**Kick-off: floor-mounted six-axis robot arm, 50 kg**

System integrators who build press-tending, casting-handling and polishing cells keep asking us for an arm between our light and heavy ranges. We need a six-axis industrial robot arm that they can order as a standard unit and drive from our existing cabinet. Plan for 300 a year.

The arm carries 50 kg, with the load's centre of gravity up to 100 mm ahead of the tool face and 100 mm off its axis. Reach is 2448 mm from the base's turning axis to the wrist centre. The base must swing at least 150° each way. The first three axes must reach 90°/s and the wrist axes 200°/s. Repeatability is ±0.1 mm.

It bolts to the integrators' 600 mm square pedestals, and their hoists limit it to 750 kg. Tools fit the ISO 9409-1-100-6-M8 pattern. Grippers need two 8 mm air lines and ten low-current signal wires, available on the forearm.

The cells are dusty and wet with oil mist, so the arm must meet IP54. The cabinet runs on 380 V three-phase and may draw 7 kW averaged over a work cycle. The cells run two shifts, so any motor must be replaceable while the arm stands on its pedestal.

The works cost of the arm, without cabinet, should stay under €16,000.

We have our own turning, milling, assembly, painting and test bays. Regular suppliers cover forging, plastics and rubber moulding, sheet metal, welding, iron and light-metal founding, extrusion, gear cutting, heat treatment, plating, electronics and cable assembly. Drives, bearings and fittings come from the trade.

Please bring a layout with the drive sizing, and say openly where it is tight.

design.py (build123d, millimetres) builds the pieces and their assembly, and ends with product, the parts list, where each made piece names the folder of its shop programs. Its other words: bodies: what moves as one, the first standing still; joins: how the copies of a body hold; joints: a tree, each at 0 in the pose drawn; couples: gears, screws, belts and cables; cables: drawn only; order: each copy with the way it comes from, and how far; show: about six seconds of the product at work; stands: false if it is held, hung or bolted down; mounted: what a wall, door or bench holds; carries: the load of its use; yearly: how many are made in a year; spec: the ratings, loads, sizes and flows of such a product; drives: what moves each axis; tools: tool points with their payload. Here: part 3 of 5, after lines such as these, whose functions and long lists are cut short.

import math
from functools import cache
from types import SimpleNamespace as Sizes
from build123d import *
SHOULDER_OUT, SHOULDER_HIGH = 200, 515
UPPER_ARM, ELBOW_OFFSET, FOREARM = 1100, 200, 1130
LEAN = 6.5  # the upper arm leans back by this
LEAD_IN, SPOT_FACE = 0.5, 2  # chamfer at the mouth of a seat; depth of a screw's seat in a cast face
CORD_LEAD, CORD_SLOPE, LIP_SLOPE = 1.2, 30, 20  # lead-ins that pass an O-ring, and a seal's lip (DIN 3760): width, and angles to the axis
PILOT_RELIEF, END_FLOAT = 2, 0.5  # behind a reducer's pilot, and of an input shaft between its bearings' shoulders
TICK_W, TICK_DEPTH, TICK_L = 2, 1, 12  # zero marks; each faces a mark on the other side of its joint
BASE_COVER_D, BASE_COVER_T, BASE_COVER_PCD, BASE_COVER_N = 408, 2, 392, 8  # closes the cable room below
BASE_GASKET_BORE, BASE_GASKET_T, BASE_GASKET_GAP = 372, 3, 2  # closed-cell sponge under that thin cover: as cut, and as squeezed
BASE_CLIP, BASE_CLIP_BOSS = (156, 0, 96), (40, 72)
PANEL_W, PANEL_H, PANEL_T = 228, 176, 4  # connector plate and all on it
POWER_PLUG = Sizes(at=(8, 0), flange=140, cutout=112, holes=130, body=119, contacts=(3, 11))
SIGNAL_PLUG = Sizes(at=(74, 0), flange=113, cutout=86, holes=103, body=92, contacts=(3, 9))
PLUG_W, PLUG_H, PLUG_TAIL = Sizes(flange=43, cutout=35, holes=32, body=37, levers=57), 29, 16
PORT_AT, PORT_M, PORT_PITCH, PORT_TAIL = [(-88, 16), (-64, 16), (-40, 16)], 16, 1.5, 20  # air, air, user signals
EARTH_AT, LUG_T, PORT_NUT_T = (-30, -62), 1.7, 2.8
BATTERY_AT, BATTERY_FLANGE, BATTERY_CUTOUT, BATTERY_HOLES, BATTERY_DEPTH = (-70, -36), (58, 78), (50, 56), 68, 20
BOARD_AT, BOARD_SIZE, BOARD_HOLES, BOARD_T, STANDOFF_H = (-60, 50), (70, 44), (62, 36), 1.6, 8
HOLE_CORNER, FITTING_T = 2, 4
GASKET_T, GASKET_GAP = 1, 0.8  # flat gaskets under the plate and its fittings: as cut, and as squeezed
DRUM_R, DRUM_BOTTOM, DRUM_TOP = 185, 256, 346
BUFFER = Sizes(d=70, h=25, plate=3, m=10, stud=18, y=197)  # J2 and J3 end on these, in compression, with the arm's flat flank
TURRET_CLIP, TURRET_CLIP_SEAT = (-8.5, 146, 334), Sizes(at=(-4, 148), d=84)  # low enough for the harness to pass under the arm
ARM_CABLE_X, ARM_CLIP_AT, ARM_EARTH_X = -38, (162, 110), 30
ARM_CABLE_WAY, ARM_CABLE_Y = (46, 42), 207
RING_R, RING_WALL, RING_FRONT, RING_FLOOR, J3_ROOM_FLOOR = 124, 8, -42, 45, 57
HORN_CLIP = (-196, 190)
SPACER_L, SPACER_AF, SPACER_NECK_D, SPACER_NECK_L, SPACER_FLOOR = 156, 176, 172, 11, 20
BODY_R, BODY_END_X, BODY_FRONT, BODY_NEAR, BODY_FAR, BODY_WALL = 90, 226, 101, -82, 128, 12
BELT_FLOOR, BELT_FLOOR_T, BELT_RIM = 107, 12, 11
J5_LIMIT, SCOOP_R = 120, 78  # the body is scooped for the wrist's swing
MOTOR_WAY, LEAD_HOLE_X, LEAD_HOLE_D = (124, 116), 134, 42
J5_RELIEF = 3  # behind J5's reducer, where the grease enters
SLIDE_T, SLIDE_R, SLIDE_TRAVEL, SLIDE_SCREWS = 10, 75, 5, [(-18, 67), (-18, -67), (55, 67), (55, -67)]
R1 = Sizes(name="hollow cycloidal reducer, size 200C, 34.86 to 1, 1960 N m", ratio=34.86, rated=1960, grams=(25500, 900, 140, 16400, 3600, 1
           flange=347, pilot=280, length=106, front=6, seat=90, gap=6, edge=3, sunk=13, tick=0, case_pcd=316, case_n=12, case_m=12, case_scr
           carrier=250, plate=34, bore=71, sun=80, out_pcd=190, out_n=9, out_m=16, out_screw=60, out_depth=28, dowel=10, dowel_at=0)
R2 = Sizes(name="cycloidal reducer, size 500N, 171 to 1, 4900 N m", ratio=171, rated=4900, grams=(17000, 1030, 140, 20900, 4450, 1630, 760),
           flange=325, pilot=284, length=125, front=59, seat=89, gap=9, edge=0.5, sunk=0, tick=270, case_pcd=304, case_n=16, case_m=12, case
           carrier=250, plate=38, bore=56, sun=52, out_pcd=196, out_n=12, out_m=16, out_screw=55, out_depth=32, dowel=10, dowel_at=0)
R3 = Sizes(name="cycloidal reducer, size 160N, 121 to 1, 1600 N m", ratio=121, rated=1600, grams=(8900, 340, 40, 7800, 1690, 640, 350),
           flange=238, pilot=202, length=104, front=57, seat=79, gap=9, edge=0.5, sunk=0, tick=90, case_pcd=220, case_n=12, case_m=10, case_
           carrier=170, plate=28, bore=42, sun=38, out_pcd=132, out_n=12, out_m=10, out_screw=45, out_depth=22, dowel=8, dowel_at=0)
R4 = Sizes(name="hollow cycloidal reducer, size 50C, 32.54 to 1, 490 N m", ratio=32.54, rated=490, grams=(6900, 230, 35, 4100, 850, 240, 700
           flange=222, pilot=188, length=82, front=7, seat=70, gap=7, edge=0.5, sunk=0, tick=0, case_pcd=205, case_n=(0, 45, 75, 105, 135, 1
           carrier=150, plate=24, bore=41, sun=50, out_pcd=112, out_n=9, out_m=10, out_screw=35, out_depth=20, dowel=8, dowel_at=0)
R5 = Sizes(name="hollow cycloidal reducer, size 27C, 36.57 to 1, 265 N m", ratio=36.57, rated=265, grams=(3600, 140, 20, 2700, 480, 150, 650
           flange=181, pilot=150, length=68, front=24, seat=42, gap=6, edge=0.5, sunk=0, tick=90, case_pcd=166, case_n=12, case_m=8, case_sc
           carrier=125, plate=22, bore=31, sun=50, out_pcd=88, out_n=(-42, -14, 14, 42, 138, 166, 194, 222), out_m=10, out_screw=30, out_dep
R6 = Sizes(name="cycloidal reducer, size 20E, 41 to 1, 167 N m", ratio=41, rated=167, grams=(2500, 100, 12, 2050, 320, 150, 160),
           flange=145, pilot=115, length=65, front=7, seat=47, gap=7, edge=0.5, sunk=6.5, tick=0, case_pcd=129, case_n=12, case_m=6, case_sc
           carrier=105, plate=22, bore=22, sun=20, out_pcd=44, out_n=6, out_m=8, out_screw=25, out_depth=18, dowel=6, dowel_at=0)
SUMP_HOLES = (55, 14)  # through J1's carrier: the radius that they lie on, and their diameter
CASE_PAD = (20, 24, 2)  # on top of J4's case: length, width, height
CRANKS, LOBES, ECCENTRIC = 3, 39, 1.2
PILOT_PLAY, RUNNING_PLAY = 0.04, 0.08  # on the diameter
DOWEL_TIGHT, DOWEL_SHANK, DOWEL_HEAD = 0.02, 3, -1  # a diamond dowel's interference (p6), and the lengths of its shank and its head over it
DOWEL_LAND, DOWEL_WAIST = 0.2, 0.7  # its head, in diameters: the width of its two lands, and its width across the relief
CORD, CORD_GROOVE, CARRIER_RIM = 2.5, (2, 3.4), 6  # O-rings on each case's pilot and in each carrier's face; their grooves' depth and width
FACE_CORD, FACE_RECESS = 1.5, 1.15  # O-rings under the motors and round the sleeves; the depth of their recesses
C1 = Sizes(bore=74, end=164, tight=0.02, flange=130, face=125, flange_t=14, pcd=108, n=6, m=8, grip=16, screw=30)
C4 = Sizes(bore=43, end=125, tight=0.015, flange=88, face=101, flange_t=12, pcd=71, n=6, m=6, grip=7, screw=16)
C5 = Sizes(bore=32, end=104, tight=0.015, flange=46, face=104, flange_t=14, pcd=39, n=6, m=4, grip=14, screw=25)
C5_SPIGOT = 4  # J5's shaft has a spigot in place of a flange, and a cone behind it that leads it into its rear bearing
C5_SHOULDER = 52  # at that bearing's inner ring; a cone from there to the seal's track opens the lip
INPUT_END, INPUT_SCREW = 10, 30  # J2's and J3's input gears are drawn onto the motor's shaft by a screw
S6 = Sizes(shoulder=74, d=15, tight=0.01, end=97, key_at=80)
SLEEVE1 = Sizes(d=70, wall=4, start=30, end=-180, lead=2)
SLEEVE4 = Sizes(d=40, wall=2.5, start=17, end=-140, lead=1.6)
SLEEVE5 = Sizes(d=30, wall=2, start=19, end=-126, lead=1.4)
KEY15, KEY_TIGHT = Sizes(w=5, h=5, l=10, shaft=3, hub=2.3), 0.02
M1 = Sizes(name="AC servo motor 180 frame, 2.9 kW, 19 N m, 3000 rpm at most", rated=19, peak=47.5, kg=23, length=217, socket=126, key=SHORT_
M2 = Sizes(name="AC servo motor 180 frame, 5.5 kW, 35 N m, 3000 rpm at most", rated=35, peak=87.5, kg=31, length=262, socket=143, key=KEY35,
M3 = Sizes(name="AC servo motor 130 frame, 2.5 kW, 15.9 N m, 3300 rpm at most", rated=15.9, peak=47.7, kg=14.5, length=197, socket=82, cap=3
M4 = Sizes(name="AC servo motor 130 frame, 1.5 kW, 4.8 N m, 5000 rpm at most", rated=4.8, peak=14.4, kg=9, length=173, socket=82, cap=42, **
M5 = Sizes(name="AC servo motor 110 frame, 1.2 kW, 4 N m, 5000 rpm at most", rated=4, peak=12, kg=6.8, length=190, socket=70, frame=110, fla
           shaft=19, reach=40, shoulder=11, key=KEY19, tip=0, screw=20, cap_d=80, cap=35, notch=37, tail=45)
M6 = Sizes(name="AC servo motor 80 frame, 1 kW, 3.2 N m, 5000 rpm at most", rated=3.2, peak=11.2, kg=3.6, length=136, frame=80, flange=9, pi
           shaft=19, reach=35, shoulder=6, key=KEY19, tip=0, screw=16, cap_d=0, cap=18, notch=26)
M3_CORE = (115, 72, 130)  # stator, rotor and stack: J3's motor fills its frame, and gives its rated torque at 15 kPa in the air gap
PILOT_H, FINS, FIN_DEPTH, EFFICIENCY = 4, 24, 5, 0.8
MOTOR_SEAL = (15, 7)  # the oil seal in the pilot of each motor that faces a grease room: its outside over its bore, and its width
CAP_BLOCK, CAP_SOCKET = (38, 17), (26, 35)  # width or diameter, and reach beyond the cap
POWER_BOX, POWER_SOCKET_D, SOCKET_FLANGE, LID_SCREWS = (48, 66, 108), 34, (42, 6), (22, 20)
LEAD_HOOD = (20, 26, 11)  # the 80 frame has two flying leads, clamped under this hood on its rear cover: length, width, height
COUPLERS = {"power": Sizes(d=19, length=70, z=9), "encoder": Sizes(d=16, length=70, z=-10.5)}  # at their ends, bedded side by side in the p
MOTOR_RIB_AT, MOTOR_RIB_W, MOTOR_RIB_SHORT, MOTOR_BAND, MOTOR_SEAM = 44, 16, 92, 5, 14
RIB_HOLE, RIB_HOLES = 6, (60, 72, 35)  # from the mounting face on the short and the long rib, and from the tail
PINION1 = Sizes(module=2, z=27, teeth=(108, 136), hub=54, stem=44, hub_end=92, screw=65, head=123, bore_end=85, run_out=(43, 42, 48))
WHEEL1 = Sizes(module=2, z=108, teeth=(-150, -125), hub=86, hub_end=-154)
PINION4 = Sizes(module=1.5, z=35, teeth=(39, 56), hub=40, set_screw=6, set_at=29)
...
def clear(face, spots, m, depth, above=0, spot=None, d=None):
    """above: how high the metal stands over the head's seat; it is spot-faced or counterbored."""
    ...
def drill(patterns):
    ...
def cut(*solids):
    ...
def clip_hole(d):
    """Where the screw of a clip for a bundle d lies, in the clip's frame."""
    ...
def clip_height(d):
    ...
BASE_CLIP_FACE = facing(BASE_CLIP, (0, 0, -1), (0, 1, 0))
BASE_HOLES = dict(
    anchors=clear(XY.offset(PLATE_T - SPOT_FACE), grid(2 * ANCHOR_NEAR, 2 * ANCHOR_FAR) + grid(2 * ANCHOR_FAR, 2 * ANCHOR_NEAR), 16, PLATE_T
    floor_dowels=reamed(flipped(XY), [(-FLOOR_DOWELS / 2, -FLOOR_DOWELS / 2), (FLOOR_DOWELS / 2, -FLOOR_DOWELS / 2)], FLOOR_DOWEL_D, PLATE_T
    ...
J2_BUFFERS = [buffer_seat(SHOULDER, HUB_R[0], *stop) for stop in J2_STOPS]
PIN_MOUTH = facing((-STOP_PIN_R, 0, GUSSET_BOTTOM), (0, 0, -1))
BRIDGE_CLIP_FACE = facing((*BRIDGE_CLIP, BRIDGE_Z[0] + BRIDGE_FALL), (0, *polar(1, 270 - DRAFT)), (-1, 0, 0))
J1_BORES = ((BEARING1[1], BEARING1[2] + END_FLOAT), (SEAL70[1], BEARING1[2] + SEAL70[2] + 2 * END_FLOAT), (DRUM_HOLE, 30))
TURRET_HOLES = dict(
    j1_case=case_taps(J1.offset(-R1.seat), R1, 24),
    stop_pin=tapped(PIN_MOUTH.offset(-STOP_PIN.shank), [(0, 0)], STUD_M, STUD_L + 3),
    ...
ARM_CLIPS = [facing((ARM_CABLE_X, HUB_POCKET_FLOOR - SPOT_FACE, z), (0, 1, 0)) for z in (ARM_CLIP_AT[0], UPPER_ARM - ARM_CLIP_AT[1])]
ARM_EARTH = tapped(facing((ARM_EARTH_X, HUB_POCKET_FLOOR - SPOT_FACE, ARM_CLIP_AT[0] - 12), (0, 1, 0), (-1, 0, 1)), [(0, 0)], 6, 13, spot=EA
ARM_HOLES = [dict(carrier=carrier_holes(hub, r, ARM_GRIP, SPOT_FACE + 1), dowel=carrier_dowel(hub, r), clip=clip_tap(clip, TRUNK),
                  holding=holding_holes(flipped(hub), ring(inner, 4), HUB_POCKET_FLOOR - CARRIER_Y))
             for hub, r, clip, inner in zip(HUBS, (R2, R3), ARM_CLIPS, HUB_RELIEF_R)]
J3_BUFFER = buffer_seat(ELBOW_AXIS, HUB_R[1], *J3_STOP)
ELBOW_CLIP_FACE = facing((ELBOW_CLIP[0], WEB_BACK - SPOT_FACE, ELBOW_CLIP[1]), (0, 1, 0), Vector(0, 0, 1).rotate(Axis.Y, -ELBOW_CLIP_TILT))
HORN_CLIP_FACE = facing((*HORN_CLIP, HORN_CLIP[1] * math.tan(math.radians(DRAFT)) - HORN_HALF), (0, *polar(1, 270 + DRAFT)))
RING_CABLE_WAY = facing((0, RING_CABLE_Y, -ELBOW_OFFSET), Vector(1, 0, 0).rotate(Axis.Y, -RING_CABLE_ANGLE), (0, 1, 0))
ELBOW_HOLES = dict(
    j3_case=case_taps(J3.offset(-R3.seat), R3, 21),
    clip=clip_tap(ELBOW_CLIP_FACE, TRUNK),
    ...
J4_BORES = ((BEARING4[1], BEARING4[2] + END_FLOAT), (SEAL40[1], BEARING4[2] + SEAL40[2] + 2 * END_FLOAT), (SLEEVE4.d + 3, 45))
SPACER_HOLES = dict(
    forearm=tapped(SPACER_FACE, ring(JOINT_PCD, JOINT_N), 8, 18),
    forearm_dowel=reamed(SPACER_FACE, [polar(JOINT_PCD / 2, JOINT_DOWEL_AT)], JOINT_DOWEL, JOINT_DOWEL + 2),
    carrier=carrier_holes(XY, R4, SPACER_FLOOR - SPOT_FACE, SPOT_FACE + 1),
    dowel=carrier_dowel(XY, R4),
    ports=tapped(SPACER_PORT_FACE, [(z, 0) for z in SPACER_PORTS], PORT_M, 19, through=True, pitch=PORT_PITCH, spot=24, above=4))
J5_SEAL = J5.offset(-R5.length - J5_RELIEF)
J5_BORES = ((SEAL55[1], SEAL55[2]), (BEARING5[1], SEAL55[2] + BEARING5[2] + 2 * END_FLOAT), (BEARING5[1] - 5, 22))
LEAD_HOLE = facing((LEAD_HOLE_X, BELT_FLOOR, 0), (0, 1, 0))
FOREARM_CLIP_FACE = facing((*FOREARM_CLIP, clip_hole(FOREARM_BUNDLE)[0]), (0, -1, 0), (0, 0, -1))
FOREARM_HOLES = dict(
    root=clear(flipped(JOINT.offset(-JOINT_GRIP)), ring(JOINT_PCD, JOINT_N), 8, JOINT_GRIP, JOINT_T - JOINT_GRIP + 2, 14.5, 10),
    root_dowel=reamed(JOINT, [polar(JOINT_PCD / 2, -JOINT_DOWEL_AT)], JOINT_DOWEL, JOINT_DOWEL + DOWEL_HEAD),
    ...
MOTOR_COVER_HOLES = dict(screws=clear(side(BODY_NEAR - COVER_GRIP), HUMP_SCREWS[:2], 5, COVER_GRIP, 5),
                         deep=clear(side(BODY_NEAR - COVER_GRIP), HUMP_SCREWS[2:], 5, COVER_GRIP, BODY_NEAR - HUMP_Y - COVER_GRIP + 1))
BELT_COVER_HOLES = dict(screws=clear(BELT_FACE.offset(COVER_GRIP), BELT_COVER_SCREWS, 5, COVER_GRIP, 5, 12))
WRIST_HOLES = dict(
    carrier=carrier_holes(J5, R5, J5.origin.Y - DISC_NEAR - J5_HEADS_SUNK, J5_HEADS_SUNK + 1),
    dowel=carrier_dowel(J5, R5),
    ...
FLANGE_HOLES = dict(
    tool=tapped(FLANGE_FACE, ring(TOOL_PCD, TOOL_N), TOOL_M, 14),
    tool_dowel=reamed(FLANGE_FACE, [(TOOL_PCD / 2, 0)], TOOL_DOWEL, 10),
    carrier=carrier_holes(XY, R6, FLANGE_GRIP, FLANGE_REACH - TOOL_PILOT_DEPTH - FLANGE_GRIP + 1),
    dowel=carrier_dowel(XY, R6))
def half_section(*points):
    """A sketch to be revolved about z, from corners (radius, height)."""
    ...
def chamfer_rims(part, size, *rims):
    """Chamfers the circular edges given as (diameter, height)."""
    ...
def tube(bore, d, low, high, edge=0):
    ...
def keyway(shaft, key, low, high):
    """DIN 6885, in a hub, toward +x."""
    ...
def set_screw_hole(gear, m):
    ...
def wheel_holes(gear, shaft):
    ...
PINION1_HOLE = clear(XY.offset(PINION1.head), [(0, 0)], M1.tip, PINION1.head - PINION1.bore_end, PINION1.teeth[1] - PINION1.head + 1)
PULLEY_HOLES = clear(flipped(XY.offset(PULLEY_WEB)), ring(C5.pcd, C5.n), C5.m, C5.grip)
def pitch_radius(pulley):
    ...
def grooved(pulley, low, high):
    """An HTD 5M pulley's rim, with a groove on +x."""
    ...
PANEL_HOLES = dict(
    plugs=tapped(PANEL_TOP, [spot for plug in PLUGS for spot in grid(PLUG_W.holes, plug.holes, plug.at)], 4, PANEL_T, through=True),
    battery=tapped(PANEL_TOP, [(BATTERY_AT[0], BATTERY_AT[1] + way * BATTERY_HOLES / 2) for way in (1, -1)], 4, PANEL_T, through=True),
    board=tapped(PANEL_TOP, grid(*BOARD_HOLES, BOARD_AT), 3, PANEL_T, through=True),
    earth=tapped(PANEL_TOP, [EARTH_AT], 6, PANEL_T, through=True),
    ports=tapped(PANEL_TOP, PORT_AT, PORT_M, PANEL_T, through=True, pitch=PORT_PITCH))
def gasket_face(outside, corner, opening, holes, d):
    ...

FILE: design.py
def board_face():
    with BuildSketch() as board:
        RectangleRounded(*BOARD_SIZE, HOLE_CORNER)
        with GridLocations(*BOARD_HOLES, 2, 2):
            Circle(1.6, mode=Mode.SUBTRACT)
    return board.sketch


@cache
def make_battery_board():
    """Feeds the six encoders' turn counters from the cells, behind a fuse, each through a diode and a resistor."""
    with BuildPart() as board:
        extrude(board_face(), BOARD_T)
    return board.part


# ---------------------------------------------------------------- bought: reducers
def stack(r):
    """Where a reducer's inner parts lie: the discs, the hold flange and the planet gears, each (low, high); and their circles."""
    rest, top, layers = r.length - r.plate, -r.plate, []
    for share in (0.19, 0.19, 0.32, 0.22):
        layers.append((top - 0.5 - share * rest, top - 0.5))
        top = layers[-1][0]
    circle = (r.sun + r.carrier - 4) / 4
    return Sizes(discs=layers[:2], hold=layers[2], planets=layers[3], circle=circle, crank=0.35 * (r.carrier - r.sun) / 2, journal=0.9 * r.carrier, race=r.plate / 2 - 2)


def input_seat(r):
    """Where the input shaft's bearing lies in the hold flange: (low, high)."""
    low = stack(r).hold[0] + INPUT_SUNK[r.name]
    return low, low + INPUT_BEARINGS[r.name][2]


def o_ring_z(r):
    return -r.seat - 6


def reducer_case(r):
    pilot, flange, groove = (r.pilot - PILOT_PLAY) / 2, (r.flange - PILOT_PLAY) / 2, o_ring_z(r)
    with BuildPart() as case:
        add(disc(XY, 2 * pilot, -r.length, -r.gap))
        chamfer_rims(case, LEAD_IN, (2 * pilot, -r.length))
        add(disc(XY, 2 * flange, -r.seat, -r.front))
        chamfer_rims(case, LEAD_IN, (2 * flange, -r.seat))
        chamfer_rims(case, r.edge, (2 * flange, -r.front))
        if r is R4:
            add(prism(facing((0, -flange, CASE_PAD[0] / 2 + 4 - r.seat), (0, -1, 0), (0, 0, 1)), outline(oblong(*CASE_PAD[:2], 2)), -2, CASE_PAD[2]))
        cut(tick(facing((*polar(flange, r.tick), -r.front), (*polar(1, r.tick), 0), (0, 0, -1)), (0, 0), (TICK_L, 0)))
        cut(disc(XY, r.carrier, -r.length, 0), tube(r.pilot - 2 * CORD_GROOVE[0], r.pilot, groove - CORD_GROOVE[1] / 2, groove + CORD_GROOVE[1] / 2))
        drill([case_holes(r)])
    return case.part


def case_holes(r):
    return clear(XY.offset(-r.front - r.sunk), ring(r.case_pcd, r.case_n), r.case_m, r.seat - r.front - r.sunk, r.sunk)


def carrier_cord_r(r):
    return r.carrier / 2 - CARRIER_RIM + CORD / 2


def carrier_taps(r):
    return tapped(XY, ring(r.out_pcd, r.out_n), r.out_m, r.out_depth)


def reducer_carrier(r):
    s = stack(r)
    with BuildPart() as carrier:
        add(disc(XY, r.carrier - PILOT_PLAY, 1 - r.gap, 0))
        chamfer_rims(carrier, LEAD_IN, (r.carrier - PILOT_PLAY, 0))
        add([disc(XY, s.journal, -r.plate, -1), disc(XY, s.journal, *s.hold)])
        with BuildSketch(XY.offset(s.hold[1])):
            with PolarLocations(s.circle, CRANKS, 180 / CRANKS):
                Circle(s.crank * 0.7)
        extrude(amount=-r.plate - s.hold[1])
        with BuildSketch(XY.offset(s.hold[0])):
            Circle(r.bore / 2)
            with PolarLocations(s.circle, CRANKS):
                Circle(s.crank / 2)
        extrude(amount=s.hold[1] - s.hold[0], mode=Mode.SUBTRACT)
        cut(disc(XY, r.bore, -r.plate, 0), tube(2 * carrier_cord_r(r) - CORD_GROOVE[1], 2 * carrier_cord_r(r) + CORD_GROOVE[1], -CORD_GROOVE[0], 0))
        if r.name in INPUT_BEARINGS:  # H7, with a shoulder for the outer ring
            d, (low, high) = INPUT_BEARINGS[r.name][1], s.hold
            cut(seat(flipped(XY.offset(low)), (d, input_seat(r)[1] - low), (d - 2 * ABUTMENT, high - low), above=1))
        if r is R1:
            with PolarLocations(SUMP_HOLES[0], CRANKS, 90 / CRANKS):
                Hole(SUMP_HOLES[1] / 2, r.plate)
        with Locations(*carrier_taps(r).spots):
            Hole(r.out_m / 2, r.out_depth)
        with Locations(polar(r.out_pcd / 2, r.dowel_at)):
            Hole(r.dowel / 2, r.dowel)
    return carrier.part


def reducer_disc(r):
    """A cycloid disc, drawn about its own centre; the ring of pins that it rolls in is left out"""
    s, step = stack(r), 90 / LOBES
    mean = r.carrier / 2 - 2 * ECCENTRIC - 0.5
    rim = Wire([Edge.make_three_point_arc(polar(mean, (2 * k - 1) * step), polar(mean + ECCENTRIC * (-1) ** k, 2 * k * step), polar(mean, (2 * k + 1) * step)) for k in range(2 * LOBES)])
    with BuildPart() as cycloid:
        with BuildSketch():
            add(Face(rim))
            Circle(r.sun / 2 + ECCENTRIC + 1, mode=Mode.SUBTRACT)
            with PolarLocations(s.circle, CRANKS):
                Circle(s.crank / 2 + 2 * ECCENTRIC, mode=Mode.SUBTRACT)
            with PolarLocations(s.circle, CRANKS, 180 / CRANKS):
                Circle(s.crank * 0.7 + ECCENTRIC + 0.5, mode=Mode.SUBTRACT)
        extrude(amount=s.discs[0][1] - s.discs[0][0])
    return cycloid.part


def reducer_crank(r):
    """A crankshaft with its two eccentrics and its planet gear."""
    s = stack(r)
    with BuildPart() as crank:
        add([disc(XY, s.crank, s.planets[0], -r.plate), disc(XY, 2 * s.circle - r.sun - 0.6, *s.planets)])
        for way, layer in zip((1, -1), s.discs):
            add(disc(XY.shift_origin((way * ECCENTRIC, 0, 0)), s.crank + 4 * ECCENTRIC, *layer))
    return crank.part


def disc_places(r):
    return [Pos(way * ECCENTRIC, 0, layer[0]) for way, layer in zip((1, -1), stack(r).discs)]


def crank_places(r):
    return [Pos(*polar(stack(r).circle, 360 * k / CRANKS)) for k in range(CRANKS)]


def reducer_bearing(r):
    """One of the two angular-contact main bearings, which are the joint's own."""
    s = stack(r)
    inner, outer = (s.journal + RUNNING_PLAY) / 2, r.carrier / 2
    with BuildPart() as race:
        with BuildSketch(Plane.XZ):
            with Locations(((inner + outer) / 2, s.race / 2)):
                Rectangle(outer - inner, s.race)
            with Locations(*(((inner + outer) / 2, z) for z in (0, s.race))):
                Rectangle((outer - inner) / 3, s.race / 2, mode=Mode.SUBTRACT)
        revolve(axis=Axis.Z)
    return race.part


def bearing_places(r):
    return [Pos(0, 0, -r.plate), Pos(0, 0, stack(r).hold[1] - stack(r).race)]


def reducer_seal(r):
    """A radial lip seal in the case; it runs on the carrier."""
    return shaft_seal((stack(r).journal, r.carrier, r.plate - stack(r).race - 0.5 - r.gap))


def shaft_taps(shaft):
    return tapped(flipped(XY.offset(-shaft.face)), ring(shaft.pcd, shaft.n), shaft.m, shaft.flange_t)


INNER_SEAL_Z = input_seat(R5)[1] - 1 - SEAL30[2]
J5_SHOULDER = -R5.length - J5_RELIEF - SEAL55[2] - END_FLOAT  # of the shaft; it keeps the rear bearing clear of the seal


def centre_shaft(r, shaft):
    """Its collar stands on the inner ring of the bearing in the hold flange."""
    front, tip = input_seat(r)
    with BuildPart() as part:
        add([disc(XY, r.sun, -r.length, front), disc(XY, r.sun + shaft.tight, -shaft.end, -r.length), disc(XY, shaft.flange, -shaft.face, shaft.flange_t - shaft.face)])
        add([disc(XY, r.sun + 2 * ABUTMENT, front - COLLAR_W, front), disc(XY, r.sun + shaft.tight, front, tip)])
        chamfer_rims(part, LEAD_IN, (r.sun + shaft.tight, -shaft.end), (r.sun + shaft.tight, tip))
        if r is R5:  # this shaft ends in the dry belt room, so it has a track for the forearm's lip seal, and a seal of its own on the sleeve
            track, shoulder = SEAL55[0] / 2, C5_SHOULDER / 2
            add(turned(XY, [(0, J5_SHOULDER), (shoulder, J5_SHOULDER), (track, J5_SHOULDER + cone_length(track - shoulder, LIP_SLOPE)), (track, -r.length), (0, -r.length)]))
            spigot, outside, step = shaft.flange / 2, r.sun / 2 + 1, C5_SPIGOT - shaft.end
            cut(turned(XY, [(spigot, -shaft.end), (outside, -shaft.end), (outside, step + cone_length(outside - spigot, LIP_SLOPE)), (spigot, step)]), disc(XY, SEAL30[1], INNER_SEAL_Z, 0))
        cut(disc(XY, shaft.bore, -shaft.end, 0))
        with Locations(*(Pos(*spot, -shaft.face) for spot in ring(shaft.pcd, shaft.n))):
            Cylinder(shaft.m / 2, shaft.flange_t, align=(Align.CENTER, Align.CENTER, Align.MIN), mode=Mode.SUBTRACT)
    return part.part


def input_gear(r, m):
    """In the motor's frame; its teeth are left out"""
    with BuildPart() as gear:
        add(disc(XY, r.sun, m.shoulder, m.reach + INPUT_END))
        chamfer_rims(gear, 1, (r.sun, m.reach + INPUT_END))
        cut(disc(XY, m.shaft, 0, m.reach + 1), keyway(m.shaft, m.key, 0, m.reach + 1), disc(XY, CLEARANCE[m.tip], 0, 2 * m.reach))
    return gear.part


def j6_input_shaft():
    """Its front shoulder stands on the inner ring of the bearing in the hold flange."""
    front, tip = input_seat(R6)
    with BuildPart() as shaft:
        add([disc(XY, R6.sun, -S6.shoulder, front), disc(XY, S6.d + S6.tight, -S6.end, tip)])
        chamfer_rims(shaft, LEAD_IN, (S6.d + S6.tight, -S6.end), (S6.d + S6.tight, tip))
        cut(parallel_key(S6.d, KEY15, -S6.key_at, KEY_TIGHT))
    return shaft.part


# ---------------------------------------------------------------- bought: motors
def key_z(m):
    return m.reach - m.key.back - m.key.l / 2


@cache
def key_shape(shaft, w, h, length, depth, z):
    with BuildPart() as key:
        with BuildSketch(facing((shaft / 2 - depth, 0, z), (1, 0, 0), (0, 0, 1))):
            SlotOverall(length, w)
        extrude(amount=h)
    return key.part


def parallel_key(shaft, key, z, tight=0):
    """DIN 6885 A, as it lies in its shaft; its way there is narrower by tight."""
    return key_shape(shaft, key.w - tight, key.h, key.l, key.shaft, z)


def motor_inside(m):
    """The diameters of stator and rotor, and the lengths (low, high) of stator and brake."""
    front = -m.flange - 4
    stator, rotor, core = M3_CORE if m is M3 else (0.82 * m.frame, 0.48 * m.frame, 0.7 * m.length + front)
    return Sizes(stator=stator, rotor=rotor, winding=(front - core, front), brake=(8 - m.length, front - core - 0.04 * m.length))


def motor_section(m):
    with BuildSketch() as section:
        if m.notch:
            Rectangle(m.frame, 2 * m.notch)
            Rectangle(2 * m.notch, m.frame)
            fillet(section.vertices(), 2)
        else:
            Circle(m.frame / 2 - 3)
    return section.sketch


def motor_holes(m):
    return clear(flipped(XY.offset(-m.flange)), ring(m.pcd, 4), m.m, m.flange)


def power_socket(m):
    return Vector(m.socket, 0, m.tail - m.length)


def encoder_socket(m):
    return Vector(m.cap_d / 2 + CAP_SOCKET[1], 0, -m.length - m.cap / 2)


def mouth(socket):
    return facing(socket, (1, 0, 0), (0, 1, 0))


def power_plug(m):
    """Its diameter and length."""
    return (CAP_SOCKET[0], m.socket - m.frame / 2) if m.notch else (POWER_SOCKET_D, m.socket - POWER_BOX[2])


def angle_plug(socket, d, length):
    """A keyed plug on its socket; the lead leaves it to the side."""
    with BuildPart() as plug:
        add(disc(mouth(socket), d, -length, 0))
        cut(disc(mouth(socket), d - 6, -length, -4), disc(mouth(socket), d - 5, -3, 0))
    return plug.part


def motor_power_plug(m):
    return angle_plug(power_socket(m), *power_plug(m))


def motor_encoder_plug(m):
    return angle_plug(encoder_socket(m), CAP_SOCKET[0], CAP_SOCKET[1] - CAP_BLOCK[1])


def motor_ribs(m):
    """The round 180 frame has two ribs on each side, with tapped ends, and a cross rib on three sides; two of the ribs run to the tail."""
    half, short = m.frame / 2, m.length - MOTOR_RIB_SHORT
    with BuildPart() as ribs:
        for angle in (0, 90, 180, 270):
            for hand in (1, -1):
                length = m.length if angle % 180 == 0 and hand == -1 else short
                with Locations(Rot(0, 0, angle) * Pos(half - 10, hand * MOTOR_RIB_AT)):
                    Box(20, MOTOR_RIB_W, length, align=(Align.CENTER, Align.CENTER, Align.MAX))
                    if angle:
                        with Locations((2, 0, -length)):
                            Cylinder(RIB_HOLE / 2, 4 * RIB_HOLE, mode=Mode.SUBTRACT)
        with PolarLocations(half - 10, 3, 90, 270):
            with Locations((0, 0, 10 - short)):
                Box(20, 2 * MOTOR_RIB_AT - MOTOR_RIB_W, 5)
        for y, z in ((MOTOR_RIB_AT, -RIB_HOLES[0]), (-MOTOR_RIB_AT, -RIB_HOLES[1]), (-MOTOR_RIB_AT, RIB_HOLES[2] - m.length)):
            cut(disc(mouth((half, y, z)), RIB_HOLE, -2 * RIB_HOLE, 0))
    return ribs.part


def terminal_box(m):
    """With its screwed lid, and the square flange of the power socket."""
    (width, length, top), (square, thick), z = POWER_BOX, SOCKET_FLANGE, power_socket(m).Z
    with BuildPart() as box:
        with Locations((top - thick, 0, z - length / 4)):
            Box(top - m.frame / 2 + 10, width, length, align=(Align.MAX, Align.CENTER, Align.CENTER))
        with Locations((top, 0, z)):
            Box(thick, square, square, align=(Align.MAX, Align.CENTER, Align.CENTER))
        cut(*(disc(mouth((top - thick, y, lid_z)), 4, -2, 0) for y, lid_z in grid(*LID_SCREWS, (0, z - 0.53 * length))))
    return box.part


def motor_seal_sizes(m):
    return m.shaft + 5, m.shaft + 5 + MOTOR_SEAL[0], MOTOR_SEAL[1]


def motor_seal(m):
    """It lies flush in the pilot, with its lip toward the grease."""
    return Pos(0, 0, PILOT_H - MOTOR_SEAL[1]) * shaft_seal(motor_seal_sizes(m))


def motor_housing(m):
    inside, half = motor_inside(m), m.frame / 2
    with BuildPart() as housing:
        with BuildSketch():
            RectangleRounded(m.frame, m.frame, m.frame / 14)
        extrude(amount=-m.flange)
        extrude(motor_section(m), -m.length)
        add(disc(XY, m.pilot - PILOT_PLAY, 0, PILOT_H))
        chamfer_rims(housing, LEAD_IN, (m.pilot - PILOT_PLAY, PILOT_H))
        if not m.notch:
            add([motor_ribs(m), terminal_box(m)])
        if m is M6:  # the seam behind its end shield
            cut(prism(XY, polygon(grid(m.frame + 2, m.frame + 2)) - polygon(grid(m.frame - 2, m.frame - 2)), -MOTOR_SEAM - 1, -MOTOR_SEAM))
        else:
            add(disc(mouth(power_socket(m)), power_plug(m)[0] - 6, half - 5 - m.socket, -4))
        if m is M3:
            cut(disc(mouth((-half, 0, -2 * m.flange)), RIB_HOLE, 0, RIB_HOLE))
        if m is not M5:
            cut(seat(XY.offset(PILOT_H), motor_seal_sizes(m)[1:]))
        cut(disc(XY, inside.stator, inside.brake[0], inside.winding[1]), disc(XY, m.shaft + 5 + RUNNING_PLAY, -m.length, PILOT_H))
        drill([motor_holes(m)])
    return housing.part


def motor_stator(m):
    inside = motor_inside(m)
    return tube(inside.rotor + 2, inside.stator, *inside.winding, edge=3)


def motor_brake(m):
    inside = motor_inside(m)
    return tube(m.shaft + 6, inside.stator, *inside.brake, edge=1)


def motor_rotor(m):
    inside = motor_inside(m)
    with BuildPart() as rotor:
        add([disc(XY, m.shaft + 5, -m.length - m.cap / 2, m.shoulder), disc(XY, m.shaft, 0, m.reach), disc(XY, inside.rotor, inside.winding[0], inside.winding[1] - 0.1)])
        chamfer_rims(rotor, 1, (m.shaft, m.reach))
        cut(parallel_key(m.shaft, m.key, key_z(m), KEY_TIGHT))
        if m.tip:
            cut(disc(XY, m.tip, m.reach - 3 * m.tip, m.reach))
    return rotor.part


def motor_encoder(m):
    """The absolute encoder under its finned cap; the 80 frame has a plain one."""
    with BuildPart() as cap:
        with BuildSketch(XY.offset(-m.length)):
            if m.cap_d:
                Circle(m.cap_d / 2)
                with PolarLocations(m.cap_d / 2, FINS, 180 / FINS):
                    Ellipse(FIN_DEPTH, 3, mode=Mode.SUBTRACT)
                Rectangle(m.cap_d / 2 + CAP_BLOCK[1], CAP_BLOCK[0], align=(Align.MIN, Align.CENTER))
            else:
                add(motor_section(m))
        extrude(amount=-m.cap)
        if m.cap_d:
            add(disc(mouth(encoder_socket(m)), CAP_SOCKET[0] - 6, -CAP_SOCKET[1], -4))
        else:
            cut(tube(m.frame - 4, 2 * m.frame, -m.length - MOTOR_BAND, -m.length))
            with Locations((m.frame / 2, 0, -m.length - m.cap)):
                Box(*LEAD_HOOD[::-1], align=(Align.MIN, Align.CENTER, Align.MIN))
        cut(disc(XY, m.shaft + 7, -m.length - m.cap / 2 - 0.1, -m.length))
    return cap.part


# ---------------------------------------------------------------- bought: bearings, seals, belt, fittings
def bearing_ring(sizes, outer):
    bore, d, width = sizes
    pitch, ball = (bore + d) / 4, (d - bore) / 4
    low, high = (pitch + 0.3 * ball, d / 2) if outer else (bore / 2, pitch - 0.3 * ball)
    with BuildPart() as race:
        with BuildSketch(Plane.XZ):
            with Locations(((low + high) / 2, width / 2)):
                Rectangle(high - low, width)
            chamfer(vertices(), 0.2)
            with Locations((pitch, width / 2)):
                Circle(0.51 * ball, mode=Mode.SUBTRACT)
        revolve(axis=Axis.Z)
    return race.part


def bearing_balls(sizes):
    bore, d, width = sizes
    pitch, ball = (bore + d) / 4, (d - bore) / 4
    with BuildPart() as balls:
        add(tube(2 * pitch - 0.35 * ball, 2 * pitch + 0.35 * ball, (width - 0.4 * ball) / 2, (width + 1.2 * ball) / 2))
        with Locations((0, 0, width / 2)):
            with PolarLocations(pitch, int(3 * pitch / ball)):
                Sphere(ball / 2)
    return balls.part


def shaft_seal(sizes):
    """The lip, with its open side, faces +z."""
    r, width = (sizes[0] - LIP_TIGHT) / 2, sizes[2]
    room = (sizes[1] + SEAL_TIGHT) / 2 - r
    shell = [(0.93, 0), (1, 0.1), (1, 0.9), (0.93, 1), (0.76, 1), (0.72, 0.95), (0.72, 0.28)]
    lip = [(0.3, 0.28), (0.25, 0.42), (0.4, 0.6), (0.4, 0.88), (0.23, 0.95), (0, 0.72), (0.2, 0.28), (0.22, 0)]
    with BuildPart() as seal:
        revolve(half_section(*((r + a * room, b * width) for a, b in shell), *((r + a * width, b * width) for a, b in lip)), Axis.Z)
    return seal.part


def o_ring(r):
    with BuildPart() as cord:
        Torus(r.pilot / 2 - CORD_GROOVE[0] + CORD / 2, CORD / 2)
    return cord.part


def carrier_ring(r):
    with BuildPart() as cord:
        Torus(carrier_cord_r(r), CORD / 2)
    return cord.part


def face_ring(d):
    """It lies against the wall of its recess."""
    with BuildPart() as cord:
        Torus((recess_d(d) - FACE_CORD) / 2, FACE_CORD / 2)
    return cord.part


def small_pulley():
    """In the motor's frame, against the shaft's shoulder; it has no hub, and its set screw lies under the teeth."""
    p, low = SMALL_PULLEY, M5.shoulder + SMALL_PULLEY.flange_t
    with BuildPart() as pulley:
        add(grooved(p, low, low + p.face).rotate(Axis.Z, 180 / p.z))
        add([disc(XY, p.flange_d, z, z + p.flange_t) for z in (M5.shoulder, low + p.face)])
        cut(disc(XY, M5.shaft, 0, 2 * M5.reach), keyway(M5.shaft, M5.key, 0, 2 * M5.reach))
        drill([set_screw_hole(p, M5)])
    return pulley.part


def belt():
    large, small = pitch_radius(LARGE_PULLEY), pitch_radius(SMALL_PULLEY)
    lean = math.asin((large - small) / BELT_CENTRES)
    wrap, run = large * (math.pi / 2 + lean), BELT_CENTRES * math.cos(lean)

    def point(s, out):
        """s: along the pitch line from the far side of the large pulley, to either hand."""
        way, s = math.copysign(1, s), abs(s)
        if s < wrap:
            x, y = polar(large + out, 180 - math.degrees(s / large))
        elif s < wrap + run:
            x, y = polar(s - wrap, -math.degrees(lean), polar(large + out, 90 - math.degrees(lean)))
        else:
            x, y = polar(small + out, 90 - math.degrees(lean + (s - wrap - run) / small), (BELT_CENTRES, 0))
        return x, way * y, 0

    tooth = [(-u, depth) for u, depth in BELT_TOOTH[::-1]] + BELT_TOOTH
    inside = [point((k - BELT_TEETH // 2) * BELT_PITCH + u, -BELT_LAND - depth) for k in range(BELT_TEETH) for u, depth in tooth]
    back = outline([(0, 0, large), (BELT_CENTRES, 0, small)], BELT_BACK).outer_wire()
    return prism(XY, Face(back, [Wire.make_polygon(inside)]), -BELT_W / 2, BELT_W / 2)


def clip_band(d, clinch_nut=False):
    """The bundle runs along y; the screw is at +x."""
    middle = clip_height(d)
    with BuildPart() as band:
        with BuildSketch(Plane.XZ):
            with Locations((0, middle)):
                Circle(middle)
            Rectangle(d / 2 + CLIP_LEG[1], CLIP_GRIP, align=(Align.MIN, Align.MIN))
            with Locations((0, middle)):
                Circle(middle - CLIP_T, mode=Mode.SUBTRACT)
        extrude(amount=CLIP_W / 2, both=True)
        leg = XY.shift_origin((*clip_hole(d), 0))
        if clinch_nut:
            add(disc(leg, CLIP_NUT[0], 0, CLIP_GRIP + CLIP_NUT[1]))
        cut(disc(leg, 6 if clinch_nut else CLEARANCE[6], 0, CLIP_GRIP + CLIP_NUT[1]))
    return band.part


def clip_liner(d):
    with BuildPart() as liner:
        with BuildSketch(Plane.XZ):
            with Locations((0, clip_height(d))):
                Circle(d / 2 + CLIP_LINER)
                Circle(d / 2, mode=Mode.SUBTRACT)
        extrude(amount=CLIP_W / 2, both=True)
    return liner.part


def buffer_plate():
    with BuildPart() as plate:
        add([disc(XY, BUFFER.d, 0, BUFFER.plate), disc(XY, BUFFER.m, -BUFFER.stud, 0)])
        chamfer_rims(plate, 1, (BUFFER.m, -BUFFER.stud))
    return plate.part


def buffer_pad():
    with BuildPart() as pad:
        add(disc(XY, BUFFER.d, BUFFER.plate, BUFFER.h))
        fillet(pad.edges().sort_by(Axis.Z)[-1], 3)
    return pad.part


def coupler(sizes):
    """A keyed plug and socket in line, mated; the leads leave at its ends."""
    r, end = sizes.d / 2, sizes.length / 2
    half = [(r - 3, end), (r - 1.5, end - 8), (r - 1.5, 9), (r, 8)]
    with BuildPart() as pair:
        revolve(half_section((0, end), *half, *((u, -z) for u, z in half[::-1]), (0, -end)), Axis.Z)
    return pair.part


def heavy_plug(sizes):
    """A bulkhead housing with its insert and its two locking levers; it stands on z = 0."""
    w = PLUG_W
    with BuildPart() as plug:
        with BuildSketch():
            RectangleRounded(w.flange, sizes.flange, 5)
            with GridLocations(w.holes, sizes.holes, 2, 2):
                Circle(CLEARANCE[4] / 2, mode=Mode.SUBTRACT)
        extrude(amount=FITTING_T)
        with BuildSketch():
            RectangleRounded(w.body, sizes.body, 5)
        extrude(amount=PLUG_H)
        with BuildSketch(XY.offset(PLUG_H / 2)):
            RectangleRounded(w.levers, sizes.flange + 10, 5)
            RectangleRounded(w.levers - 6, sizes.flange + 4, 2, mode=Mode.SUBTRACT)
            Rectangle(w.levers, sizes.body / 3, mode=Mode.SUBTRACT)
            with GridLocations(0, sizes.body / 2, 1, 2):
                Rectangle(w.levers, 10)
        extrude(amount=PLUG_H / 3)
        with BuildSketch():
            RectangleRounded(w.cutout - 1, sizes.cutout - 1, HOLE_CORNER)
        extrude(amount=-PLUG_TAIL)
        with BuildSketch(XY.offset(PLUG_H)):
            RectangleRounded(w.body - 6, sizes.body - 6, HOLE_CORNER)
            with GridLocations(8, 8, *sizes.contacts):
                Circle(1.25, mode=Mode.SUBTRACT)
        extrude(amount=-PLUG_H / 2, mode=Mode.SUBTRACT)
    return plug.part


def fitting_gasket(flange, cutout, holes):
    with BuildPart() as gasket:
        extrude(gasket_face(flange, 5, cutout, holes, CLEARANCE[4]), GASKET_T)
    return gasket.part


def plug_gasket(sizes):
    return fitting_gasket((PLUG_W.flange, sizes.flange), (PLUG_W.cutout, sizes.cutout), grid(PLUG_W.holes, sizes.holes))


def battery_gasket():
    return fitting_gasket(BATTERY_FLANGE, BATTERY_CUTOUT, grid(0, BATTERY_HOLES)[1:3])


def port(bore, barrel):
    """A screw-in bulkhead fitting: a push-in union for 8 mm tube, or an M12 socket."""
    with BuildPart() as fitting:
        with BuildSketch():
            RegularPolygon(19 / 2, 6, major_radius=False)
        extrude(amount=FITTING_T)
        add([disc(XY, PORT_M, -PORT_TAIL, 0), disc(XY, PORT_M - 1, 0, barrel)])
        cut(disc(XY, bore, -2, barrel), disc(XY, bore, -PORT_TAIL, 4 - PORT_TAIL))
        if bore < 10:
            cut(disc(XY, bore - 2, -PORT_TAIL, 0))
    return fitting.part


def nut(m, across_flats, height):
    with BuildPart() as hexagon:
        with BuildSketch():
            RegularPolygon(across_flats / 2, 6, major_radius=False)
            Circle(m / 2, mode=Mode.SUBTRACT)
        extrude(amount=height)
    return hexagon.part


def earth_lug():
    """A ring terminal for 6 mm2; the wire leaves along +x."""
    with BuildPart() as lug:
        with BuildSketch():
            Circle(5)
            Rectangle(11, 4, align=(Align.MIN, Align.CENTER))
            Circle(3.2, mode=Mode.SUBTRACT)
        extrude(amount=LUG_T)
        barrel = Plane.YZ.shift_origin((0, 0, 2.75))
        add(disc(barrel, 5.5, 10, 18))
        cut(disc(barrel, 3.8, 11.5, 18))
    return lug.part


def battery_case():
    with BuildPart() as case:
        with BuildSketch():
            RectangleRounded(*BATTERY_FLANGE, 5)
            with GridLocations(0, BATTERY_HOLES, 1, 2):
                Circle(CLEARANCE[4] / 2, mode=Mode.SUBTRACT)
        extrude(amount=FITTING_T)
        with BuildSketch():
            RectangleRounded(BATTERY_CUTOUT[0] - 1, BATTERY_CUTOUT[1] - 1, HOLE_CORNER)
        extrude(amount=-BATTERY_DEPTH)
    return case.part


def standoff():
    with BuildPart() as post:
        with BuildSketch():
            RegularPolygon(5.5 / 2, 6, major_radius=False)
        extrude(amount=STANDOFF_H)
        add(disc(XY, 3, -PANEL_T, 0))
        cut(disc(XY, 3, 2, STANDOFF_H))
    return post.part


@cache
def screw(m, length):
    """ISO 4762."""
    d, key = HEAD[m]
    with BuildPart() as cap_screw:
        revolve(half_section((0, -length), (m / 2 - 0.6, -length), (m / 2, 0.6 - length), (m / 2, 0), (d / 2, 0), (d / 2, 0.9 * m), (d / 2 - 0.1 * m, m), (0, m)), Axis.Z)
        with BuildSketch(XY.offset(m)):
            RegularPolygon(key / 2, 6, major_radius=False)
        extrude(amount=-0.55 * m, mode=Mode.SUBTRACT)
    return cap_screw.part


def flat_screw(m, length):
    """ISO 10642."""
    d, key = COUNTERSINK[m]
    with BuildPart() as countersunk_screw:
        revolve(half_section((0, -length), (m / 2 - 0.6, -length), (m / 2, 0.6 - length), (m / 2, (m - d) / 2), (d / 2, 0), (0, 0)), Axis.Z)
        with BuildSketch():
            RegularPolygon(key / 2, 6, major_radius=False)
        extrude(amount=-0.4 * m, mode=Mode.SUBTRACT)
    return countersunk_screw.part


@cache
def headless(m, length):
    """A set screw or a grease plug, below z = 0."""
    with BuildPart() as plug:
        add(disc(XY, m, -length, 0))
        chamfer_rims(plug, 0.6, (m, -length))
        with BuildSketch():
            RegularPolygon(m / 4, 6, major_radius=False)
        extrude(amount=-0.4 * length, mode=Mode.SUBTRACT)
    return plug.part


@cache
def dowel(d):
    """A diamond locating pin. Its round shank lies above z = 0 and its head below, with the lands on y.
    It is pressed home in its blind hole, clocks the link and leaves the centring to the pilot"""
    shank, head, across_lands = d + DOWEL_SHANK, d + DOWEL_HEAD, d - PILOT_PLAY
    land, waist = DOWEL_LAND * d / 2, DOWEL_WAIST * d / 2
    with BuildPart() as pin:
        add([disc(XY, d + DOWEL_TIGHT, 0, shank), disc(XY, across_lands, -head, 0)])
        chamfer_rims(pin, d / 10, (d + DOWEL_TIGHT, shank), (across_lands, -head))
        with BuildSketch():
            Rectangle(2 * d, 2 * d)
            Polygon((waist, 0), (land, d / 2), (-land, d / 2), (-waist, 0), (-land, -d / 2), (land, -d / 2), align=None, mode=Mode.SUBTRACT)
        extrude(amount=-head, mode=Mode.SUBTRACT)
    return pin.part


# ---------------------------------------------------------------- where the units sit
def on(frame, holes, lift=0):
    """The places of what goes into a pattern of holes."""
    return [frame * Location(holes.face) * Pos(*spot, lift) for spot in holes.spots]


def way(place, local=(0, 0, 1)):
    return [round(v, 6) for v in (place * Pos(*local)).position - place.position]


def point(place, local=(0, 0, 0)):
    return [round(v, 3) for v in (place * Pos(*local)).position]


def axis_of(name, reducer, motor, case, seat_at, fixed, moving, limits, speed, stage=1, phase=0, output=None, along=1):
    """fixed: the link with the case and the motor; moving: the link on the carrier; stage: the ratio ahead of the reducer."""
    return Sizes(name=name, r=reducer, m=motor, case=case, out=output or case, seat=seat_at, rotor=seat_at * Rot(0, 0, phase), fixed=fixed, moving=moving,
                 limits=limits, speed=speed, stage=stage, direction=way(case, (0, 0, along)))


WORLD = Location()
A1 = axis_of("J1", R1, M1, Location(J1), Location(SEAT1), "turret", "base", [-170, 170], 127, WHEEL1.z / PINION1.z, 90 + 180 / PINION1.z, along=-1)
A2 = axis_of("J2", R2, M2, Location(J2), Location(SEAT2), "turret", "upper arm", [-90 + LEAN, 135 + LEAN], 105, output=ARM * Location(HUBS[0]), along=-1)

# From 86 degrees on, J3 folds the wrist against the turret; the controller's collision zone keeps it out of there.
A3 = axis_of("J3", R3, M3, ELBOW * Location(J3), ELBOW * Location(SEAT3), "elbow", "upper arm", [-185, 90], 150, along=-1)
A4 = axis_of("J4", R4, M4, ELBOW * Location(J4), ELBOW * Location(SEAT4), "elbow", "forearm", [-200, 200], 231, WHEEL4.z / PINION4.z, 180 / PINION4.z)
A5 = axis_of("J5", R5, M5, WRIST * Location(J5), WRIST * Location(SEAT5), "forearm", "wrist", [-J5_LIMIT, J5_LIMIT], 250, LARGE_PULLEY.z / SMALL_PULLEY.z)
A6 = axis_of("J6", R6, M6, WRIST * Location(J6), WRIST * Location(SEAT6), "wrist", "flange", [-360, 360], 372, WHEEL6.z / PINION6.z, 180 / PINION6.z)
AXES = [A1, A2, A3, A4, A5, A6]
LINKS = ["base", "turret", "upper arm", "elbow", "forearm", "wrist", "flange"]

ON_PANEL = Location(PANEL.offset(GASKET_GAP))
ON_FITTINGS = [ON_PANEL * Pos(*at, PANEL_T) for at in (POWER_PLUG.at, SIGNAL_PLUG.at, BATTERY_AT)]
ON_BOARD = ON_PANEL * Pos(*BOARD_AT, -STANDOFF_H) * Rot(180, 0, 0)
ON_WHEEL4 = A4.case * Rot(0, 0, 180)
ON_BELT = WRIST * Location(side(BELT_Y))
ON_PIN = Location(PIN_MOUTH)
BUFFER_LINKS, ON_BUFFERS = ["turret", "turret", "elbow"], [*map(Location, J2_BUFFERS), ELBOW * Location(J3_BUFFER)]
ON_LUGS = [ON_PANEL * Pos(*EARTH_AT) * Rot(180, 0, 0), on(WORLD, BASE_HOLES["earth"])[0], on(ARM, ARM_EARTH)[0]]
ON_LEAD_HOLE = WRIST * Location(LEAD_HOLE.offset(-BELT_FLOOR_T / 2))
ON_COUPLERS = {name: ON_LEAD_HOLE * Pos(0, -sizes.z) for name, sizes in COUPLERS.items()}
ON_CLIPS = [Pos(*TURRET_CLIP), ARM * Location(ARM_CLIPS[0]), ARM * Location(ARM_CLIPS[1]), ELBOW * Location(HORN_CLIP_FACE), ELBOW * Location(ELBOW_CLIP_FACE)]
CLIP_LINKS = ["turret", "upper arm", "upper arm", "elbow", "elbow"]
ON_BASE_CLIP, ON_BRIDGE_CLIP, ON_FOREARM_CLIP = Location(BASE_CLIP_FACE), Location(BRIDGE_CLIP_FACE), WRIST * Location(FOREARM_CLIP_FACE)
ON_PORTS = on(ON_PANEL, PANEL_HOLES["ports"]) + on(A4.case, SPACER_HOLES["ports"])[::-1]  # air, air and signals, at the base and on the forearm
# Each grease room has a plug to fill it and one to drain it; J1 has its drain beyond the reducer, and also a vent
GREASE = [("base", WORLD, BASE_HOLES, ("drain",)), ("turret", WORLD, TURRET_HOLES, ("j1_grease", "j2_grease")), ("elbow", ELBOW, ELBOW_HOLES, ("j3_grease", "j4_grease", "j4_drain")),
          ("forearm", WRIST, FOREARM_HOLES, ("j5_grease", "j5_drain")), ("wrist", WRIST, WRIST_HOLES, ("j6_grease", "j6_drain"))]
GREASE_LINKS, ON_GREASE = zip(*((link, place) for link, frame, holes, names in GREASE for name in names for place in on(frame, holes[name])))
BLANK_LINKS, ON_BLANKS = zip(*((link, place) for link, frame, holes in (("base", WORLD, BASE_HOLES), *(("upper arm", ARM, hub) for hub in ARM_HOLES)) for place in on(frame, holes["holding"])))
# O-rings in recesses: the link, the mouth, and the diameter that they go round
FACE_RINGS = {**{f"{a.name} motor O-ring": (a.fixed, a.seat * Rot(180, 0, 0), a.m.pilot) for a in AXES if a is not A5},
              **{f"{a.name} sleeve O-ring": (a.moving, a.out * Rot(180, 0, 0), sizes.d) for a, sizes in ((A1, SLEEVE1), (A4, SLEEVE4), (A5, SLEEVE5))}}
ON_SEALS = [A1.case * Pos(0, 0, WHEEL1.hub_end - J1_BORES[1][1]), A4.case * Pos(0, 0, WHEEL4.hub_end - J4_BORES[1][1]), WRIST * Location(J5_SEAL) * Pos(0, 0, -J5_BORES[0][1])]
ON_BEARING = {"J1": A1.case * Pos(0, 0, WHEEL1.hub_end - BEARING1[2]), "J4": A4.case * Pos(0, 0, WHEEL4.hub_end - BEARING4[2]),
              "J5": A5.case * Pos(0, 0, J5_SHOULDER - BEARING5[2]), "J6": A6.case * Pos(0, 0, WHEEL6.hub_end - BEARING6[2])}
ON_INPUT_BEARING = {a.name: a.out * Pos(0, 0, input_seat(a.r)[0]) for a in AXES if a.r.name in INPUT_BEARINGS}


def screws(m, length, link, places):
    return Sizes(m=m, length=length, link=link, places=places)


def carrier_dowel_place(a):
    """Its lands point round the axis."""
    return a.out * Rot(0, 0, a.r.dowel_at) * Pos(a.r.out_pcd / 2, 0)


def set_screw(gear, m):
    """It bears on the key."""
    return Location(facing((m.shaft / 2 - m.key.shaft + m.key.h + 6, 0, gear.set_at), (1, 0, 0), (0, 1, 0)))


CARRIER_HEADS = [on(WORLD, BASE_HOLES["carrier"]), on(ARM, ARM_HOLES[0]["carrier"]), on(ARM, ARM_HOLES[1]["carrier"]), on(A4.case, SPACER_HOLES["carrier"]),
                 on(WRIST, WRIST_HOLES["carrier"]), on(A6.case, FLANGE_HOLES["carrier"])]
# Class 12.9, all set in thread locker, which also seals the threads that go through the connector plate; in aluminium they are tightened to half their usual torque.
# The carrier screws stand in the grease, so their heads are bedded in liquid gasket.
SCREWS = {
    **{f"{a.name} case screw": screws(a.r.case_m, a.r.case_screw, a.fixed, on(a.case, case_holes(a.r))) for a in AXES},
    **{f"{a.name} carrier screw": screws(a.r.out_m, a.r.out_screw, a.moving, heads) for a, heads in zip(AXES, CARRIER_HEADS)},
    **{f"{a.name} motor screw": screws(a.m.m, a.m.screw, a.fixed, on(a.seat, motor_holes(a.m))) for a in AXES},
    "J1 pinion screw": screws(M1.tip, PINION1.screw, "J1 rotor", on(A1.rotor, PINION1_HOLE)),
    "J2 input screw": screws(M2.tip, INPUT_SCREW, "J2 rotor", [A2.rotor * Pos(0, 0, M2.reach + INPUT_END)]),
    "J3 input screw": screws(M3.tip, INPUT_SCREW, "J3 rotor", [A3.rotor * Pos(0, 0, M3.reach + INPUT_END)]),
    "J1 wheel screw": screws(C1.m, C1.screw, "J1 input", on(A1.case, wheel_holes(WHEEL1, C1))),
    "J4 wheel screw": screws(C4.m, C4.screw, "J4 input", on(A4.case, wheel_holes(WHEEL4, C4))),
    "J5 pulley screw": screws(C5.m, C5.screw, "J5 input", on(A5.case, PULLEY_HOLES)),
    "Forearm screw": screws(8, 30, "forearm", on(WRIST, FOREARM_HOLES["root"])),
    "Slide screw": screws(6, 20, "forearm", on(WRIST, FOREARM_HOLES["slide"], SLIDE_T)),
    "Jack screw": screws(6, 30, "forearm", on(WRIST, FOREARM_HOLES["jack"])),
    "Motor cover screw": screws(5, 16, "forearm", [place for holes in MOTOR_COVER_HOLES.values() for place in on(WRIST, holes)]),
    "Belt cover screw": screws(5, 16, "forearm", on(WRIST, BELT_COVER_HOLES["screws"])),
    "Base cover screw": screws(5, 12, "base", on(WORLD, BASE_HOLES["cover"], BASE_GASKET_GAP + BASE_COVER_T)),
    "Plate screw": screws(6, 16, "base", on(WORLD, BASE_HOLES["panel"], GASKET_GAP + PANEL_T)),
    "Plug screw": screws(4, 10, "base", [place for name in ("plugs", "battery") for place in on(ON_PANEL, PANEL_HOLES[name], GASKET_GAP + FITTING_T)]),
    "Board screw": screws(3, 6, "base", [ON_BOARD * Pos(*spot, BOARD_T) for spot in grid(*BOARD_HOLES)]),
    "Earth screw": screws(6, 12, "base", on(ON_PANEL, PANEL_HOLES["earth"])),
    "Base earth screw": screws(6, 12, "base", [ON_LUGS[1] * Pos(0, 0, LUG_T)]),
    "Arm earth screw": screws(6, 12, "upper arm", [ON_LUGS[2] * Pos(0, 0, LUG_T)]),
    "Base clip screw": screws(6, 12, "base", on(WORLD, BASE_HOLES["clip"], CLIP_GRIP)),
    "Clip screw": screws(6, 12, None, [place * Pos(*clip_hole(TRUNK), CLIP_GRIP) for place in ON_CLIPS])}
ON_FLAT_SCREWS = on(WORLD, TURRET_HOLES["bridge_clip"]) + on(WRIST, FOREARM_HOLES["clip"])


def placed(name):
    return [place * screw(SCREWS[name].m, SCREWS[name].length) for place in SCREWS[name].places]


# ---------------------------------------------------------------- harness
def stations(link, frame, *rows):
    """Points of a cable's way on one link, each (x, y, z, heading)."""
    return [[link, point(frame, row[:3]), [round(v, 4) for v in Vector(*way(frame, row[3])).normalized()]] for row in rows]


X, Y, Z, NX, NY, NZ = (1, 0, 0), (0, 1, 0), (0, 0, 1), (-1, 0, 0), (0, -1, 0), (0, 0, -1)
BEND, OVER_SCREWS = 55, 230
AXIS_Y, LOOP_Y = OVER_SCREWS + BEND, OVER_SCREWS + 2 * BEND
ENCODER_D, EARTH_D = 6.5, 3.8


def on_elbow(*rows):
    return stations("elbow", ELBOW, *rows)


def in_clip(link, place, d, hand=1):
    """Through a clip, along its y or against it."""
    return stations(link, place, *((0, hand * y, clip_height(d), (0, hand, 0)) for y in (-CLIP_W / 2, CLIP_W / 2)))


def lane(trunk, x, y):
    """A cable's own way in the trunk: x and y from its middle, where it runs upward."""
    offset, before, through = Vector(x, y), Vector(0, 0, 1), []
    for link, at, heading in trunk:
        pivot = before.cross(Vector(heading))
        if pivot.length > 1e-6:
            offset = offset.rotate(Axis((0, 0, 0), pivot), before.get_angle(Vector(heading)))
        before = Vector(heading)
        through.append([link, [round(v, 2) for v in Vector(at) + offset], heading])
    return through


# The cables twist between clips that lie at least 0.43 m apart across J1 and 0.9 m across J4, and over 0.35 m across J5: under 400 degrees a metre.
# From the turret's clip to the elbow's, the trunk runs in a braided sleeve; it crosses J2 and J3 in free loops behind the arm, which bend and twist.
BASE_RUN = BASE_CLIP[2] - clip_height(BASE_BUNDLE)
UP_J1 = in_clip("base", ON_BASE_CLIP, BASE_BUNDLE, -1) + stations("base", WORLD, (72, 0, BASE_RUN, NX), (0, 0, BASE_RUN + 72, Z)) + stations("turret", WORLD, (0, 0, 318, Z))
TO_TURRET = lane(UP_J1, TURRET_CLIP[0], 0) + stations("turret", WORLD, (TURRET_CLIP[0], BEND, 320 + BEND, Y))
J2_LOOP = in_clip("turret", ON_CLIPS[0], TRUNK) + stations(
    "turret", WORLD, (TURRET_CLIP[0], 255, 352, Y), (-62, LOOP_Y, 395, (-0.75, 0, 0.65)), (BEND * 0.7 - SHOULDER_OUT, LOOP_Y, SHOULDER_HIGH - BEND * 0.7, (-1, 0, 1))) + stations(
    "upper arm", ARM, (0, AXIS_Y, 0, NY), (-14, OVER_SCREWS, BEND, (-0.27, 0, 1)), (-29, OVER_SCREWS - 4, 106, (-0.3, -0.3, 1))) + in_clip("upper arm", ON_CLIPS[1], TRUNK, -1)
IN_ARM = stations("upper arm", ARM, (ARM_CABLE_X, ARM_CABLE_Y + 1, 212, Z), (ARM_CABLE_X, ARM_CABLE_Y, 250, Z), (-66, 198, 380, Z), (-60, 198, 790, Z),
                  (ARM_CABLE_X, ARM_CABLE_Y, 905, Z), (ARM_CABLE_X, ARM_CABLE_Y + 1.5, 953, (0, 0.05, 1))) + in_clip("upper arm", ON_CLIPS[2], TRUNK, -1)
J3_LOOP = stations("upper arm", ARM, (-25, OVER_SCREWS - 5, UPPER_ARM - 52, (0.45, 0.45, 1))) + on_elbow(
    (0, AXIS_Y, -ELBOW_OFFSET, Y), (0, LOOP_Y, BEND - ELBOW_OFFSET, Z), (-BEND - 10, LOOP_Y, -62, NX), (HORN_CLIP[0] + 70, LOOP_Y - 20, -60, (-1, -0.4, 0)),
    (HORN_CLIP[0], 240, -59, NY)) + in_clip("elbow", ON_CLIPS[3], TRUNK)
ON_ELBOW = on_elbow((HORN_CLIP[0] + 2, 160, -63, (0.15, -1, -0.25)), (-132, 103, -86, X)) + in_clip("elbow", ON_CLIPS[4], TRUNK)
TO_ARM, SLEEVED = TO_TURRET + J2_LOOP, J2_LOOP + IN_ARM + J3_LOOP + ON_ELBOW
TO_ELBOW = TO_TURRET + SLEEVED
TO_SPACER = TO_ELBOW + on_elbow((-15, 96, -54, (1, -0.25, 0.42)), (28, 48, -18, (0, -0.9, 0.5)), (-24, 0, 0, NX), (-60, 0, 0, NX)) + stations("forearm", A4.case, (0, 0, SPACER_FLOOR, Z))


def from_plug(plug, along, across=0):
    return stations("base", ON_PANEL, (plug.at[0] + across, along, -PLUG_TAIL, NZ))


def from_port(k):
    return stations("base", ON_PORTS[k], (0, 0, -PORT_TAIL, NZ))


def to_port(k):
    return stations("forearm", ON_PORTS[k], (0, 0, -PORT_TAIL, Z))


def under_bridge(x, y):
    """The leads of J1 and J2 leave the trunk in the sleeve, at x and y from its axis."""
    return lane(UP_J1 + stations("turret", WORLD, (0, 0, DRUM_TOP - 2, Z)), x, y)


def through_clip(link, place, d, x, z):
    return stations(link, place, (x, 0, clip_height(d) + z, NY))


def into_plug(a, power, side_way):
    """The last point of a lead, on the side of its plug."""
    socket, (d, length) = (power_socket(a.m), power_plug(a.m)) if power else (encoder_socket(a.m), (CAP_SOCKET[0], CAP_SOCKET[1] - CAP_BLOCK[1]))
    return stations(a.fixed, a.seat, (*(socket - Vector(length / 2, 0, 0) - Vector(side_way) * d / 2), side_way))


def into_lug(link, k):
    return stations(link, ON_LUGS[k], (18, 0, 2.75, (-1, 0, -0.4)))


def through_ring(y):
    return stations("elbow", ELBOW * Location(RING_CABLE_WAY), (y, 0, RING_R - RING_WALL / 2, NZ))


def past_j5_motor(in_bundle, y):
    return stations("forearm", WRIST * Pos(0, *in_bundle), (700, 0, 0, NX)) + through_clip("forearm", ON_FOREARM_CLIP, FOREARM_BUNDLE, -in_bundle[1], -in_bundle[0]) + stations(
        "forearm", WRIST, (305, y, 33, (-1, 0, 0.4)), (275, y, 52, (-1, 0, 0.75)), (BODY_END_X, y, 68, NX))


def coupler_end(name, hand):
    return stations("forearm", ON_COUPLERS[name], (0, 0, hand * COUPLERS[name].length / 2, Z))


def flying_lead(name, z):
    """From its coupler over the belt and through the J5 sleeve to the motor's hood."""
    bend, turn, low = 28, J5.origin.Y - SLEEVE5.end, SEAT6.origin.Y + (M6.frame + LEAD_HOOD[2]) / 2
    hood = SEAT6.origin.X + M6.length + M6.cap - LEAD_HOOD[0]
    return coupler_end(name, 1) + stations("forearm", WRIST, (LEAD_HOLE_X, turn, COUPLERS[name].z, Y), (LEAD_HOLE_X - bend, turn + bend, COUPLERS[name].z, NX), (hood, turn + bend, z, NX),
                                           (hood - bend, turn, z, NY)) + stations("wrist", WRIST, (hood - bend, low + bend, z, NY), (hood, low, z, X))


def cable(d, *parts, finish="black rubber"):
    return {"d": d, "finish": finish, "through": [station for part in parts for station in part]}
